We keep getting asked for a narrow digging bucket for backhoe loaders and small excavators, for contractors who trench for pipe, cable and footings. It has to cut a standard 14 in trench (356 mm, within 6) without the body dragging on the walls. It should hold at least 95 litres heaped and let go of sticky clay when it's dumped. Keep it to 130 kg, because every kilo comes off what these machines can lift. Plan on 600 a year, as a middle-priced product.

The machines give up to 50 kN at the tooth tips when the bucket curls and 35 kN square across them when the driver pries with the arm. On a rock, one tooth can catch all of it, and nothing should bend for good. The ground is stony and the bucket lives outdoors. A tooth must be able to lose 40% of its length before it's scrapped. The driver must be able to renew the teeth, and whatever trims the trench walls, on site with hand tools.

It has to fit our customers' quick coupler, which picks the bucket up by a 90 mm round cross bar, curls until its stop pads land, then drives a wedge forward from the rear. The coupler body is 260 mm wide; bar, pads and wedge reach 320 mm overall. With the coupler's base level, the pads press down 425 to 470 mm behind the bar centre, on a plane 80 mm above it at 447 and falling 19° rearward. The wedge presses up 435 to 485 mm behind, on a plane 20 mm above at 460 and rising 13° rearward. We're an ordinary attachment shop: welding bays, machining centres, lathes, saws, press brakes, rolls, plasma and laser tables, blasting and paint. Outside we have forges, sand and investment foundries, heat treaters, rubber and plastic moulders and hardware dealers.

The designer's answer:

## One tooth can catch the whole machine

The load cases are 50 kN along a corner tooth and 35 kN across it. The tips lie 834 mm from the coupler bar, so breakout makes a moment of 50 × 0.834 = 41.7 kNm. The stop pads resist it on a lever of 396 mm: 41.7 / 0.396 = 105 kN. The bar carries about 110 kN the other way.

The corner tooth is 120 mm off the middle and the ears are 149 mm off, so one ear takes (120 + 149) / 298 = 90%. That is about 100 kN at its bar seat.

## A 356 mm trench around a 332 mm shell

A shell as wide as the trench would drag. I make it 332 mm wide and let the lip and two 12 mm side cutters reach 356. The sides are 8 mm thick, which leaves 316 mm inside.

The mouth is 680 mm high. The inside profile is about 0.315 m², which gives 99.5 litres, or 97 once the top beam's box is taken off. A 1:1 heap on the mouth adds 14, so the bucket holds about 111 litres.

The wrapper is one sheet rolled to an outside radius of 467 mm, tangent to the lip, with a flat back. It has no tight bend to hold clay, though a square corner remains where it meets the top plate. Its heel reaches 818 mm from the bar, inside the tips' circle.

## Choices weighed

| Choice | Taken | Alternative | Why it loses |
|---|---|---|---|
| Sides | 8 mm wear steel | S355 | needs over 9 mm at the lip, at least 6 kg more |
| Top of mouth | 6 mm folded plate closing a box | thicker top plate | same twist stiffness needs a 34 mm strip: 12 kg extra against 4 |
| Teeth | cast tooth on a welded adapter | tooth welded to the lip | must be burned off when worn |
| Tooth lock | pin and polyurethane ring | bolt and nut | a 10.8 mm nut can't be sunk in an 8 mm tooth wall |
| Wall trimming | bolted cutters | welded strips | not renewable with hand tools |

## The corners where the lip meets the sides

Prying pulls the lip away from the sides. A corner tooth puts 87% of 35 kN, or 30.5 kN, on the near side plate, 187 mm ahead of the mouth. The plate stands on the lip for 122 mm. Taking the plate alone, its mouth edge sees 30,500 × 248 / (8 × 122² / 6) = 381 MPa in bending, plus 31 in tension.

S355 would yield. Wear steel of 450 HB yields near 1,100 MPa, and near 800 beside a weld. On a lip 30 mm shorter, even 10 mm sides would see 504 MPa in bending, and their weld toes would yield. The deeper lip adds 1.7 kg and allows sides of 8 mm, which save 10.

The lip's rear edge lies 62 mm into the wrapper's curve and so stands 62² / (2 × 467) = 4 mm off it. The lap weld there has a leg of 12 mm instead of 8.

## Hanging from the bar and the wedge

Each ear is one 18 mm plate with an open hook in front and a notched horn behind. The seat is 94 mm across for the 90 mm bar. The pads land on top of the horn and the wedge presses from below, so wedge travel takes up cutting scatter and wear.

Behind the crown the hook is 79 mm deep, and the load passes 52 mm from mid-section: 102,000 × 52 / (18 × 79² / 6) = 283 MPa. Curvature and tension raise the inner edge to about 445, which S355 wouldn't bear. The ears are wear steel too. At 20 mm they would add 2.9 kg and bring the welded bucket to 129.8, which leaves nothing for paint.

The ears' outer faces line up with the sides' inner faces, so the load passes almost straight down. The folded beam and the top plate close a triangular box, about 30 times as stiff in twist as the same plates left open.

## Changing a tooth with a hammer

The adapter's nose has two wedge faces, and digging drives the tooth on harder. Tip and collar each keep 3 mm free for wear. A 12 mm pin crosses tooth and nose, and a polyurethane ring trapped in the nose's flank snaps into its groove. The ring's recess sits 1 mm rearward, which squeezes the ring by 0.5 mm and draws the tooth onto the wedge.

At the pin hole the nose is 33 mm thick and 40 wide. Prying 128 mm ahead of it gives about 690 MPa nominal, so the adapter is hardened to 35 HRC, where it yields near 900.

The tooth's walls are about 8 mm thick round the socket's mouth. At 6.6 mm, prying is estimated to just bring them to yield; at 8 mm the bending falls to (6.6 / 8)² = 68% of that. The estimate leaves out two thinner places: the last 3 to 4 mm of the rim, belled inside and rounded outside, and the wells round the pin holes, where 6 mm is left.

## Pieces and how they are made

At 600 buckets a year, plate is cut and formed without press tools. The 1,800 teeth and 1,800 adapters justify wax dies.

| Piece | Count | Material | Process | What it asks |
|---|---|---|---|---|
| Side plate | 2 | wear steel 450 HB, 8 mm | laser cut | 14 mm holes, 18 mm from the edge; preheat |
| Wrapper | 1 | S355, 8 mm | laser cut, rolled | one radius, tangent flats |
| Top plate | 1 | S355, 10 mm | laser cut | open corners for the welds |
| Beam | 1 | S355, 6 mm | laser cut, one fold | 14 mm inside radius, clipped corners |
| Ear | 2 | wear steel 450 HB, 18 mm | plasma cut | round inside corners; preheat |
| Lip | 1 | wear steel 450 HB, 20 mm | plasma cut, bevel milled | 4 mm land; preheat |
| Adapter | 3 | 42CrMo4, 35 HRC | investment cast, hardened | round corners; preheat |
| Tooth | 3 | 42CrMo4, 50 HRC | investment cast, hardened | tapered socket, radii |
| Tooth pin | 3 | 42CrMo4, 44 HRC | turned, hardened | both ends alike |
| Side cutter | 2 | wear steel 450 HB, 12 mm | laser cut, bevel and countersinks milled | left and right hand |

Bought parts are three polyurethane retainers and eight countersunk M12 × 45 plough bolts of grade 8.8, with wide washers, lock washers and nuts. The bolts' square necks key into the cutters, so one spanner inside the bucket is enough.

## Welding from the inside out

1. Stand the wrapper on one side plate, add the top plate and the second side, and weld the shell inside and out.
2. Slide in the beam, which is 314 mm long for a 316 mm gap, and weld it.
3. Weld the adapters to the bare lip with preheat. Their legs narrow to 34 mm, which leaves 21 mm to each side plate for two fillets.
4. Weld the lip to the shell, with the 12 mm leg along its rear edge. Run its fillets round the sides' mouth edges and grind the toes smooth.
5. Locate both ears on a dummy coupler, preheat and weld. Cool slowly, blast and paint.
6. Bolt on the cutters, then fit retainers, teeth and pins. The middle pin goes first, driven by a long punch through the empty nose beside it.

## Against the brief

| Target | Verdict |
|---|---|
| Trench 356 mm within 6 | Met: 356 over lip and cutters, with the cutters' bolt heads sunk flush. Domed heads would stand 6.5 mm proud on each side, 369 over all, and rub. The square neck's grip in 12 mm plate has to be tested |
| 95 litres heaped | Met: about 111 |
| 130 kg | Met only at nominal thickness: 124 before welding, and 127 with some 11 m of beads averaging 28 mm² in section. Sides and wrapper 0.4 mm too thick would add the other 3, before any paint, so their plate must be ordered to a closer limit and the first bucket weighed. Sides of 10 mm would make it 137, so the 8 mm sides are worth the wear life that they cost |
| No lasting bend | Missed locally, as far as is known: with 35 kN across one corner tooth, the sides see 381 + 31 = 412 MPa at the lip, so a peak of 800 / 412 = 1.9 times that is enough to make the weld toes yield. The notches of the wrapper's lap welds may yield too. The tooth's 8 mm walls are estimated at about 68% of yield, its thinner rim and pin wells not at all. The peaks at toes, laps, rim and wells must still be worked out, and whatever would yield made stronger. A cutter's lower bolt can yield too, as told below |
| Coupler | Met on sizes: 280 mm between ears for the 260 mm body, 316 over them within the 320 mm of bar, pads and wedge; seat alignment to be tested |
| 40% tooth wear | Met: 80 of 144 mm lies ahead of the socket |
| Site renewal | Met for the teeth with punch and hammer, but the middle tooth needs a corner tooth off first. Not yet shown for the cutters: one spanner does only if the bolts' necks hold |
| Clay release, outdoor life | To be tested |
| Middle price | Not costed: castings, plate and welding hours must be priced |

Other trade-offs and open points:
- The lip's corner welds limit fatigue life, and the harder plate doesn't help a weld there. Inspect them in service. Their life must first be worked out, and for that we need the customers' load cycles.
- The 834 mm tip radius is short for this class. It favours force over reach.
- The corner teeth leave about 30 mm of lip bare at each end.
- The adapters' heels stand about 10 mm outside the tips' circle and will rub, the lip's rear edge touches that circle, and the shell's heel has no wear strips. How fast they wear in stony ground must be settled before release, and strips or slimmer heels drawn if it's too fast.
- A stone on a cutter's lower end can bring its nearest bolt to yield, which the brief rules out. That bolt must grow, or a welded stop must take the push.

I won't release the bucket for production until the peaks at toes, laps, rim and wells and the corner welds' life are worked out, the heels' wear is settled, the cutters' lower bolts are relieved and the grip of the bolts' necks is tested.

design.py (build123d, millimetres) builds the pieces and their assembly, and ends with product, the parts list, where each made piece names the folder of its shop programs. Its other words: joins: how the copies of a body hold; order: each copy with the way it comes from, and how far; stands: false if it is held, hung or bolted down; mounted: what a wall, door or bench holds; part_of: the larger machine; digs: goes into the ground; carries: the load of its use; yearly: how many are made in a year; spec: the ratings, loads, sizes and flows of such a product.

FILE: design.py
from math import cos, radians, sin, tan

from build123d import *

WIDTH = 356

# Shell: x runs from the lip up the mouth, y from the mouth to the back
SIDE_T, CUTTER_T = 8, 12
SHELL_W = WIDTH - 2 * CUTTER_T
INSIDE_W = SHELL_W - 2 * SIDE_T
MOUTH = 680
HEEL_R, HEEL_START = 467, 60
WRAPPER_T, LEAD_L = 8, 10  # the flat lead lies on the lip, which is welded at both ends of the lap
SEAM = 6  # the outer seams are open corners this deep, which the weld fills: the sides stand in from the heel, the top plate from the sides
SEAM_FROM = 14  # the angle along the heel at which the seam is fully open; ahead of it the sides run out onto the lip
TOP_T, TOP_L, TOP_LEAN = 10, 508, 6
TOP_SETBACK = 5  # leaves an open corner with the beam, which the weld fills to a round
TOP = Pos(MOUTH, 0) * Rot(Z=-TOP_LEAN)  # the upper corner of the mouth, y along the top plate
HEEL_SWEEP = 90 + TOP_LEAN
BACK_L = (MOUTH - HEEL_R) * cos(radians(TOP_LEAN)) + HEEL_START * sin(radians(TOP_LEAN))

# Beam: a folded plate that closes a triangular box under the top plate
BEAM_FRONT, BEAM_SLOPE = 68, 20
BEAM_T, BEAM_R = 6, 14
BEAM_W = INSIDE_W - 2  # slides in between the welded sides; its end fillets cover the gaps
BEAM_REAR = BEAM_FRONT / tan(radians(BEAM_SLOPE))
BEAM_SETBACK = BEAM_T / cos(radians(BEAM_SLOPE))
# Clipped corners clear the shell's inner fillets and vent the box, until the last beads shut them
CLIP, CLIP_REAR = 8, 24

# Ear: x above the top plate, y behind the mouth's corner; corners are (x, y, radius). The seat takes a coupler bar of 90 mm
EAR_T = 18
SEAT_AT, SEAT_R, SEAT_FROM, SEAT_TO = (108, -64), 47, -42, 106
JAW_L, JAW_R, SHOULDER_L, SHOULDER_R = 30, 90, 42, 60
HOOK = [(55, -141, 11), (54, -166, 12), (206, -170, 96)]
BACK = [(224, 100, 40), (139, 196, 15), (198, 354, 15)]
HORN = [(174, 423, 30), (136, 433, 9), (121, 367, 5), (86, 366, 30)]
FOOT_L = 450
TOE, TOE_L = (-10, -26, 10), 20
CROTCH_R = 6  # lies on the corner weld of top plate and beam, so that the ear's fillets run round unbroken

LIP_T, LIP_W, LIP_AHEAD, LIP_R = 20, 150, 28, 10  # runs on under the heel's curve, which gives the sides a long foot against prying
BEVEL, LAND = 30, 4  # also on the side cutters

# Teeth and adapters: x from the lip's inner face, y from the mouth; corners are (x, y, radius)
TEETH, TOOTH_PITCH = 3, 120
TOOTH_W, TIP_W, TAPER_L, TOOTH_R = 57, 49, 64, 2.5
COLLAR, COLLAR_GAP, COLLAR_R = -40, 3, 1
BUTT, TIP = COLLAR - COLLAR_GAP, -187
TOOTH = [(-50, BUTT, 4), (-39, TIP, 3), (-32, TIP, 3), (-26, -122, 150), (6.5, -52, 15), (6.5, BUTT, 3)]
SOLE, LONG_LEG = -46, 82
CROWN, SHORT_LEG = 15, 32
ADAPTER = [(SOLE, COLLAR, 0), (6, COLLAR, 0), (CROWN, 10, 30), (CROWN, SHORT_LEG, 8), (-LIP_T / 2, SHORT_LEG, 0),
           (-LIP_T / 2, LONG_LEG, 0), (-LIP_T - 12, LONG_LEG, 8), (SOLE, 42, 40)]
ADAPTER_W, ADAPTER_R = 50, 4
LEG_W, WAIST_FROM, WAIST_TO, WAIST_R = 34, -26, 0, 30  # the legs narrow, which leaves room for two fillets beside each side plate
SLOT_PLAY, SLOT_AHEAD, SLOT_R = 1.6, 1.5, 1  # the slot takes the thickest lip plate of EN 10029 class A

# Nose, cast to size: the tooth seats on its two wedge faces, and stays clear of tip and collar as it wears in
NOSE_TIP, NOSE_L = -104, 66
NOSE_OUTER, NOSE_INNER = (-38.5, -3), (-25.5, 21.5)  # x at the tip and angle of each wedge face
NOSE_W, NOSE_R, TIP_R, ROOT_R = 40, 4, 4, 3
TIP_RELIEF, FLANK_PLAY, SOCKET_R = 3, 0.4, 3
BELL_W, BELL_L = 1.2, 3  # the socket's mouth clears the root of the nose

# Tooth lock: a polyurethane ring, trapped in the nose's flank, grips one of the pin's two grooves, whichever end goes first
PIN_AT, PIN_D, PIN_L = (-25, -59), 12, TOOTH_W - 2
PIN_LEAD, PIN_TAPER = 2, 40
PIN_HOLE, WELL_D, WELL_H, WELL_R = 14, 17, 2, 0.6
GROOVE_D = 10
RING_D, RING_BORE, RING_T = 21, 9.4, 4
RECESS_D, RECESS_H, NOSE_HOLE = 22, 4.5, 14.5
RING_Z = NOSE_W / 2 - RECESS_H
# The recess presses ring and pin back against the rear of the tooth's hole, and so draws the tooth onto the wedge
HOLE_AHEAD, RECESS_BEHIND = (PIN_HOLE - PIN_D) / 2, 1
NOSE_HOLE_AHEAD = 0.25  # passes the pin when paint and the cast fit hold a new tooth off its seat

CUTTER_L, CUTTER_W, CUTTER_SLANT, CUTTER_R = 300, 90, 20, 2
CUTTER_AT = (167, 25)
BOLT_PAIR, BOLT_GAP = 68, 110
BOLT_X = [way * (BOLT_GAP / 2 + step) for way in (-1, 1) for step in (0, BOLT_PAIR)]
BOLT_HOLE, SQUARE_R = 14, 1

# M12 plough bolt with a 90 degree head, ISO 7093 washer, DIN 127 lock washer, ISO 4032 nut
BOLT_D, BOLT_L, THREAD_L, PITCH = 12, 45, 30, 1.75
HEAD_D, HEAD_RIM, NECK_W, NECK_H = 24, 1, 12.5, 10  # the square neck ends inside the cutter, as the side plate's holes are round
WASHER_D, WASHER_BORE, WASHER_T = 37, 13, 3
LOCK_D, LOCK_BORE, LOCK_T, LOCK_SPLIT = 21.1, 12.2, 2.5, 1
NUT_AF, NUT_H = 18, 10.8

MID = WIDTH / 2


def outline(corners, close=True):
    """A line through (x, y, radius) corners."""
    radii = [radius for _, _, radius in corners]
    return FilletPolyline([(x, y) for x, y, _ in corners], radius=radii if close else radii[1:-1], close=close)


def rounded(corners):
    """The face inside such corners."""
    with BuildSketch(mode=Mode.PRIVATE) as face:
        with BuildLine():
            outline(corners)
        make_face()
    return face.sketch


def make_side_plate():
    with BuildPart() as plate:
        with BuildSketch():
            with BuildLine():
                heel = CenterArc((HEEL_R, HEEL_START), HEEL_R - SEAM, 180 - SEAM_FROM, SEAM_FROM - HEEL_SWEEP)
                back = PolarLine(heel @ 1, BACK_L, -TOP_LEAN)
                Polyline(back @ 1, (MOUTH, 0), (0, 0), (0, LIP_W - LIP_AHEAD), heel @ 0)
            make_face()
            with Locations(CUTTER_AT), Locations([(x, 0) for x in BOLT_X]):
                Circle(BOLT_HOLE / 2, mode=Mode.SUBTRACT)
        extrude(amount=SIDE_T / 2, both=True)
    return plate.part


def make_wrapper():
    """Origin on the axis of the roll; the flat back runs along x."""
    with BuildPart() as wrapper:
        with BuildSketch():
            with BuildLine():
                inner, outer = [CenterArc((0, 0), r, 90, HEEL_SWEEP) for r in (HEEL_R - WRAPPER_T, HEEL_R)]
                lead = (outer % 1) * LEAD_L
                Polyline(inner @ 1, inner @ 1 + lead, outer @ 1 + lead, outer @ 1)
                Polyline(inner @ 0, (BACK_L, HEEL_R - WRAPPER_T), (BACK_L, HEEL_R), outer @ 0)
            make_face()
        extrude(amount=INSIDE_W / 2, both=True)
    return wrapper.part


def make_top_plate():
    with BuildPart() as plate:
        with BuildSketch():
            Rectangle(TOP_L, SHELL_W - 2 * SEAM, align=(Align.MIN, Align.CENTER))
        extrude(amount=TOP_T)
    return plate.part


def make_beam():
    """Origin in the inside corner of the fold; the front leg runs along x."""
    with BuildPart() as beam:
        with BuildSketch():
            add(rounded([(0, 0, BEAM_R), (BEAM_FRONT, 0, 0), (BEAM_FRONT, -BEAM_T, 0),
                         (-BEAM_T, -BEAM_T, BEAM_R + BEAM_T), (-BEAM_T, BEAM_REAR, 0), (0, BEAM_REAR, 0)]))
        extrude(amount=BEAM_W / 2, both=True)
        chamfer(beam.faces().sort_by(Axis.X)[-1].edges().filter_by(Axis.Y), CLIP)
        rear = beam.faces().sort_by(Axis.Y)[-1]
        chamfer(rear.edges().filter_by(Axis.X), CLIP, CLIP_REAR, reference=rear)
    return beam.part


def make_ear():
    """The hook takes the coupler's bar, the horn its wedge; the toe wraps the top plate and lies on the beam."""
    with BuildPart() as ear:
        with BuildSketch():
            with BuildLine():
                seat = CenterArc(SEAT_AT, SEAT_R, SEAT_FROM, SEAT_TO - SEAT_FROM)
                toe = Vector(-TOP_T, 0) + Vector(-TOE_L, 0).rotate(Axis.Z, -BEAM_SLOPE)
                crotch = (0, -TOP_T * tan(radians(BEAM_SLOPE)), CROTCH_R)
                jaw, shoulder = seat @ 0 - (seat % 0) * JAW_L, seat @ 1 + (seat % 1) * SHOULDER_L
                outline([seat @ 0, (jaw.X, jaw.Y, JAW_R), *HOOK, *BACK, *HORN, (0, FOOT_L, 0), crotch, (toe.X, toe.Y, 0),
                         TOE, (shoulder.X, shoulder.Y, SHOULDER_R), seat @ 1], close=False)
            make_face()
        extrude(amount=EAR_T / 2, both=True)
    return ear.part


def lip_section():
    """The corners of the bevelled bar, from the outer corner of its edge."""
    run = (LIP_T - LAND) / tan(radians(BEVEL))
    return [(-LIP_T, -LIP_AHEAD), (LAND - LIP_T, -LIP_AHEAD), (0, run - LIP_AHEAD), (0, LIP_W - LIP_AHEAD), (-LIP_T, LIP_W - LIP_AHEAD)]


def make_lip():
    with BuildPart() as lip:
        with BuildSketch():
            Polygon(lip_section(), align=None)
        extrude(amount=WIDTH / 2, both=True)
        with BuildSketch(Plane.YZ), Locations((LIP_W / 2 - LIP_AHEAD, 0)):
            RectangleRounded(LIP_W, WIDTH, LIP_R)
        extrude(amount=-LIP_T, mode=Mode.INTERSECT)
    return lip.part


def slot_corners():
    """The lip's outer face and bevel seat the adapter; the slot clears its edge and its inner face."""
    _, edge, crest, (_, rear), _ = lip_section()
    ahead, over = SLOT_AHEAD * tan(radians(BEVEL)), SLOT_PLAY / tan(radians(BEVEL))
    return [(-LIP_T, rear, 0), (-LIP_T, edge[1] - SLOT_AHEAD, SLOT_R), (edge[0] - ahead, edge[1] - SLOT_AHEAD, SLOT_R),
            (SLOT_PLAY, crest[1] + over, 3 * SLOT_R), (SLOT_PLAY, rear, 0)]


def flank_rim(part):
    """The edges round the two flanks of a tooth, a nose or an adapter."""
    edges = part.faces().filter_by(lambda face: abs(face.normal_at().Z) > 0.9).edges()
    return edges.filter_by(lambda edge: edges.count(edge) == 1)


def wedge(relief, width, radius):
    """The solid between the nose's wedge faces, run on past its tip by the relief."""
    outer, inner = [[(x + run * tan(radians(angle)), NOSE_TIP + run, r) for run, r in ((NOSE_L, 0), (-relief, TIP_R))]
                    for x, angle in (NOSE_OUTER, NOSE_INNER)]
    with BuildPart(mode=Mode.PRIVATE) as solid:
        with BuildSketch():
            add(rounded(outer + inner[::-1]))
        extrude(amount=width / 2, both=True)
        fillet(flank_rim(solid).filter_by_position(Axis.Y, TIP, COLLAR), radius)
    return solid.part


def socket():
    return wedge(TIP_RELIEF, NOSE_W + 2 * FLANK_PLAY, SOCKET_R)


def make_adapter():
    """A long leg under the lip and a short one over it; the slot is relieved ahead of the lip's edge."""
    half = [(COLLAR, ADAPTER_W / 2, 0), (WAIST_FROM, ADAPTER_W / 2, WAIST_R), (WAIST_TO, LEG_W / 2, WAIST_R), (LONG_LEG + 1, LEG_W / 2, 0)]
    with BuildPart() as adapter:
        with BuildSketch():
            add(rounded(ADAPTER))
            add(rounded(slot_corners()), mode=Mode.SUBTRACT)
        extrude(amount=ADAPTER_W, both=True)
        with BuildSketch(Plane.YZ):
            add(rounded(half + [(y, -z, r) for y, z, r in half[::-1]]))
        extrude(amount=LONG_LEG, both=True, mode=Mode.INTERSECT)
        rim = flank_rim(adapter).filter_by_position(Axis.Y, COLLAR + 1, LONG_LEG + 1)
        fillet([edge for edge in rim if not -LIP_T - 1 < edge.center().X < SLOT_PLAY + 1], ADAPTER_R)
        fillet(adapter.faces().sort_by(Axis.Y)[0].edges(), COLLAR_R)
        add(wedge(0, NOSE_W, NOSE_R))
        fillet(adapter.edges(Select.NEW), ROOT_R)
        with Locations((*PIN_AT, NOSE_W / 2)):
            with Locations((0, -NOSE_HOLE_AHEAD)):
                Hole(NOSE_HOLE / 2)
            with Locations((0, RECESS_BEHIND)):
                Hole(RECESS_D / 2, RECESS_H)
        fillet(adapter.faces(Select.LAST).filter_by(Plane.XY).sort_by(Axis.Z)[0].outer_wire().edge(), WELL_R)
    return adapter.part


def make_tooth():
    """A chisel point that narrows toward its tip."""
    with BuildPart() as tooth:
        with BuildSketch():
            add(rounded(TOOTH))
        extrude(amount=TOOTH_W / 2, both=True)
        with BuildSketch(Plane.YZ):
            Polygon((TIP + TAPER_L, TOOTH_W / 2), (TIP, TOOTH_W / 2), (TIP, TIP_W / 2), align=None)
            mirror(about=Plane.XZ)
        extrude(amount=TOOTH_W, both=True, mode=Mode.SUBTRACT)
        fillet(flank_rim(tooth), TOOTH_R)
        add(socket(), mode=Mode.SUBTRACT)
        butt = tooth.faces().sort_by(Axis.Y)[-1]
        chamfer(butt.inner_wires()[0].edges(), BELL_W, BELL_L, reference=butt)
        with Locations((PIN_AT[0], PIN_AT[1] - HOLE_AHEAD)), Locations([Rot(X=turn) * Pos(Z=TOOTH_W / 2) for turn in (0, 180)]):
            CounterBoreHole(PIN_HOLE / 2, WELL_D / 2, WELL_H, TOOTH_W / 2)
        floors = tooth.faces(Select.LAST).filter_by(Plane.XY).filter_by(lambda face: face.area < WELL_D ** 2)
        fillet([floor.outer_wire().edge() for floor in floors], WELL_R)
    return tooth.part


def pin_profile():
    """(radius, z) of one half, from its end inward; the 45 degree flanks let a punch drive the pin through its ring."""
    r, end, depth = PIN_D / 2, PIN_L / 2, (PIN_D - GROOVE_D) / 2
    return [(r - PIN_LEAD * tan(radians(PIN_TAPER)), end), (r, end - PIN_LEAD),
            (r, RING_Z + RING_T + depth), (r - depth, RING_Z + RING_T), (r - depth, RING_Z), (r, RING_Z - depth)]


def make_tooth_pin():
    with BuildPart() as pin:
        with BuildSketch(Plane.XZ):
            Polygon((0, 0), (PIN_D / 2, 0), *reversed(pin_profile()), (0, PIN_L / 2), align=None)
            mirror(about=Plane.XZ)
        revolve(axis=Axis.Z)
    return pin.part


def make_side_cutter(hand):
    """The inner face lies on z = 0 and is bevelled in front; hand is 1 for the left cutter, -1 for the right."""
    shift, run = CUTTER_W / 2 * tan(radians(CUTTER_SLANT)), (CUTTER_T - LAND) / tan(radians(BEVEL))
    with BuildPart() as cutter:
        with BuildSketch():
            add(rounded([(x * CUTTER_L / 2 + y * shift, y * CUTTER_W / 2, CUTTER_R) for x, y in ((-1, -1), (1, -1), (1, 1), (-1, 1))]))
            with Locations([(x, 0) for x in BOLT_X]):
                RectangleRounded(BOLT_HOLE, BOLT_HOLE, SQUARE_R, mode=Mode.SUBTRACT)
        extrude(amount=CUTTER_T, dir=(0, 0, hand))
        with Locations([Pos(X=x) * Rot(X=90 - 90 * hand) * Pos(Z=CUTTER_T) for x in BOLT_X]):
            CounterSinkHole(BOLT_D / 2, HEAD_D / 2 + HEAD_RIM, CUTTER_T, counter_sink_angle=90)
        with BuildSketch(Plane.YZ):
            Polygon((-CUTTER_W / 2, 0), (run - CUTTER_W / 2, 0), (-CUTTER_W / 2, hand * (CUTTER_T - LAND)), align=None)
        extrude(amount=CUTTER_L, both=True, mode=Mode.SUBTRACT)
    return cutter.part


def make_plough_bolt():
    """The flat top of the countersunk head lies on z = 0, flush with the cutter."""
    head = HEAD_RIM + (HEAD_D - BOLT_D) / 2
    with BuildPart() as bolt:
        with BuildSketch(Plane.XZ):
            Polygon((0, 0), (0, -BOLT_L), (BOLT_D / 2, -BOLT_L), (BOLT_D / 2, -head), (HEAD_D / 2, -HEAD_RIM), (HEAD_D / 2, 0), align=None)
        revolve(axis=Axis.Z)
        chamfer(bolt.edges().sort_by(Axis.Z)[0], 1)
        with BuildSketch(Plane.XY.offset(-HEAD_RIM)):
            Rectangle(NECK_W, NECK_W)
        extrude(amount=HEAD_RIM - NECK_H)
    return bolt.part


def make_ring(outside, bore, thickness, split=0):
    """A washer or a retainer; with a split, a lock washer."""
    with BuildPart() as ring:
        with BuildSketch():
            Circle(outside / 2)
            Circle(bore / 2, mode=Mode.SUBTRACT)
            if split:
                Rectangle(outside, split, align=(Align.MIN, Align.CENTER), mode=Mode.SUBTRACT)
        extrude(amount=thickness)
    return ring.part


def make_nut():
    with BuildPart() as nut:
        Cylinder(NUT_AF / 2 + 2, NUT_H, align=(Align.CENTER, Align.CENTER, Align.MIN))
        chamfer(nut.edges().filter_by(GeomType.CIRCLE), 2)
        with BuildSketch():
            RegularPolygon(NUT_AF / 2, 6, major_radius=False)
            Circle(BOLT_D / 2, mode=Mode.SUBTRACT)
        extrude(amount=NUT_H, mode=Mode.INTERSECT)
    return nut.part


if __name__ == "__main__":
    side_plate, ear, adapter, tooth, pin = make_side_plate(), make_ear(), make_adapter(), make_tooth(), make_tooth_pin()
    bolt, nut, washer = make_plough_bolt(), make_nut(), make_ring(WASHER_D, WASHER_BORE, WASHER_T)
    lock_washer, retainer = make_ring(LOCK_D, LOCK_BORE, LOCK_T, LOCK_SPLIT), make_ring(RING_D, RING_BORE, RING_T)
    middle = Pos(Z=MID)
    stations = [middle * Pos(Z=(i - (TEETH - 1) / 2) * TOOTH_PITCH) for i in range(TEETH)]
    bolts = [middle * Pos(*CUTTER_AT) * Pos(X=x) * Rot(X=turn) * Pos(Z=WIDTH / 2) for turn in (180, 0) for x in BOLT_X]
    inside = [place * Pos(Z=-CUTTER_T - SIDE_T) * Rot(X=180) for place in bolts]
    assembly = Compound(children=[
        *[middle * Pos(Z=way * (SHELL_W - SIDE_T) / 2) * side_plate for way in (-1, 1)],  # Side plate
        middle * Pos(HEEL_R, HEEL_START) * Rot(Z=-TOP_LEAN) * make_wrapper(),  # Wrapper-1
        middle * TOP * Pos(Y=TOP_SETBACK) * Location(Plane.YZ) * make_top_plate(),  # Top plate-1
        middle * TOP * Pos(Y=BEAM_SETBACK) * Rot(Z=-BEAM_SLOPE) * Pos(X=-BEAM_FRONT) * make_beam(),  # Beam-1
        *[middle * TOP * Pos(TOP_T, 0, way * (INSIDE_W - EAR_T) / 2) * ear for way in (-1, 1)],  # Ear
        middle * make_lip(),  # Lip-1
        *[place * adapter for place in stations],  # Adapter
        *[place * tooth for place in stations],  # Tooth
        *[place * Pos(*PIN_AT) * pin for place in stations],  # Tooth pin
        *[place * Pos(*PIN_AT, RING_Z) * retainer for place in stations],  # Retainer
        middle * Pos(*CUTTER_AT, SHELL_W / 2) * make_side_cutter(1),  # Left cutter-1
        middle * Pos(*CUTTER_AT, -SHELL_W / 2) * make_side_cutter(-1),  # Right cutter-1
        *[place * bolt for place in bolts],  # Plough bolt
        *[place * washer for place in inside],  # Washer
        *[place * Pos(Z=WASHER_T) * lock_washer for place in inside],  # Lock washer
        *[place * Pos(Z=WASHER_T + LOCK_T) * nut for place in inside],  # Nut
    ])


def copies(name, numbers):
    return [f"{name}-{n}" for n in numbers]


def put(names, way, travel):
    return {"put": names, "from": way, "travel": travel}


PAINT = "#8c5a46 paint"  # red oxide
PLATE, WEAR, ALLOY = "structural steel S355", "wear steel 450 HB", "alloy steel 42CrMo4"
UP, DOWN, AHEAD = [0, 0, 1], [0, 0, -1], [0, -1, 0]
OFF_TOP, ALONG_TOP = list(TOP.x_axis.direction), list(-TOP.y_axis.direction)
SIDES, EARS, TIPS = copies("Side plate", (1, 2)), copies("Ear", (1, 2)), copies("Tooth", (1, 2, 3))

# The bucket cylinder breaks out square to the teeth's radius from the hook seat; the dipper pries across them
BREAKOUT, PRYING = 50000, 35000
EDGE = Vector((TOOTH[1][0] + TOOTH[2][0]) / 2, TIP)
SOIL = list((EDGE - (TOP * Pos(TOP_T, 0) * Pos(SEAT_AT)).position).rotate(Axis.Z, -90).normalized())

product = {
    "name": "Backhoe trenching bucket, 356 mm",
    "yearly": 600,
    "pieces": {
        "Side plate": {"folder": "side_plate", "material": WEAR, "finish": PAINT},  # quenched plate: its mouth edge holds the lip against prying
        "Wrapper": {"folder": "wrapper", "material": PLATE, "finish": PAINT},
        "Top plate": {"folder": "top_plate", "material": PLATE, "finish": PAINT},
        "Beam": {"folder": "beam", "material": PLATE, "finish": PAINT},
        "Ear": {"folder": "ear", "material": WEAR, "finish": PAINT},  # quenched plate: one hook takes nearly all of a corner tooth's load
        "Lip": {"folder": "lip", "material": WEAR, "finish": PAINT},
        "Adapter": {"folder": "adapter", "material": ALLOY, "finish": PAINT},
        "Tooth": {"folder": "tooth", "material": ALLOY, "finish": PAINT},
        "Tooth pin": {"folder": "tooth_pin", "material": ALLOY, "finish": "blackened steel"},
        "Left cutter": {"folder": "left_cutter", "material": WEAR, "finish": PAINT},
        "Right cutter": {"folder": "right_cutter", "material": WEAR, "finish": PAINT},
        "Retainer": {"bought": "polyurethane retainer 95 Shore A for 12 mm bucket tooth pin", "material": "TPU", "finish": "black plastic"},
        # The cutters' fasteners are bought plain and touched in with paint once tight
        "Plough bolt": {"bought": "plough bolt M12x45 8.8, 24 mm countersunk head at 90 degrees, short square neck", "material": "bolt steel 23MnB4", "finish": PAINT,
                          "threads": [{"male": True, "d": BOLT_D, "pitch": PITCH, "from": [0, 0, THREAD_L - BOLT_L], "to": [0, 0, -BOLT_L]}]},
        "Washer": {"bought": "wide washer ISO 7093 M12", "material": "mild steel S235", "finish": PAINT},
        "Lock washer": {"bought": "spring lock washer DIN 127 M12", "material": "spring steel", "finish": PAINT},
        "Nut": {"bought": "ISO4032 M12", "material": "bolt steel 23MnB4", "finish": PAINT},
    },

    # MAG welds: 6 mm fillets inside the shell, its open corners filled, 8 mm fillets on lip, adapters and ears,
    # and 12 mm along the lip's rear edge, which stands 4 mm off the wrapper. Each ear's outer fillet
    # is laid on the filled corner, and the beam's end fillets are tied into the ears' toes. The lip's fillets run unbroken round each
    # side's mouth edge, where their toes are ground smooth. The beads are not drawn
    "joins": [
        *[[side, other, "weld"] for side in SIDES for other in ("Wrapper-1", "Top plate-1", "Beam-1", "Lip-1")],
        ["Wrapper-1", "Top plate-1", "weld"], ["Beam-1", "Top plate-1", "weld"], ["Wrapper-1", "Lip-1", "weld"],
        *[[ear, other, "weld"] for ear in EARS for other in ("Top plate-1", "Beam-1")],
        *[[f"Adapter-{n}", "Lip-1", "weld"] for n in (1, 2, 3)],
        *[[f"Tooth pin-{n}", f"Retainer-{n}", "snap"] for n in (1, 2, 3)],
    ],

    "order": [
        {"put": ["Side plate-1"]},
        put(["Wrapper-1"], UP, 50),
        put(["Top plate-1"], OFF_TOP, 50),
        put(["Side plate-2"], UP, 50),
        # The shell is welded inside and out before the beam covers its seams, and the adapters on the bare lip
        put(["Beam-1"], ALONG_TOP, 220),
        {"group": "edge", "steps": [{"put": ["Lip-1"]}, put(copies("Adapter", (1, 2, 3)), AHEAD, 130)]},
        put(["@edge"], [-1, 0, 0], 50),
        put(EARS, AHEAD, 50),
        *[step for cutter, numbers, out, into in (("Right cutter-1", (1, 2, 3, 4), DOWN, UP), ("Left cutter-1", (5, 6, 7, 8), UP, DOWN))
          for step in (put([cutter], out, 30), put(copies("Plough bolt", numbers), out, 60),
                       *[put(copies(name, numbers), into, 40) for name in ("Washer", "Lock washer", "Nut")])],
        # The middle pin goes first, driven by a long punch through the empty pin hole of the nose beside it
        *[step for n, way in ((2, UP), (3, UP), (1, DOWN))
          for step in (put([f"Retainer-{n}"], UP, 10), put([f"Tooth-{n}"], AHEAD, 70), put([f"Tooth pin-{n}"], way, PIN_L + 3))],
    ],
    "stands": False,
    "part_of": "backhoe loader",
    "mounted": EARS,  # held by the bar and the wedge of the machine's coupler
    "digs": TIPS,
    "carries": [{"on": TIPS, "newtons": BREAKOUT, "way": SOIL}],
    # The machine's whole force on one corner tooth, along it or across it
    "spec": {"size": [973, 714, 356], "grams": 124000,
             "loads": [{"on": "Tooth-3", "newtons": force, "way": way, "at": [EDGE.X, EDGE.Y, MID + TOOTH_PITCH]}
                       for force, way in ((BREAKOUT, SOIL), (PRYING, [-1, 0, 0]))]},
}
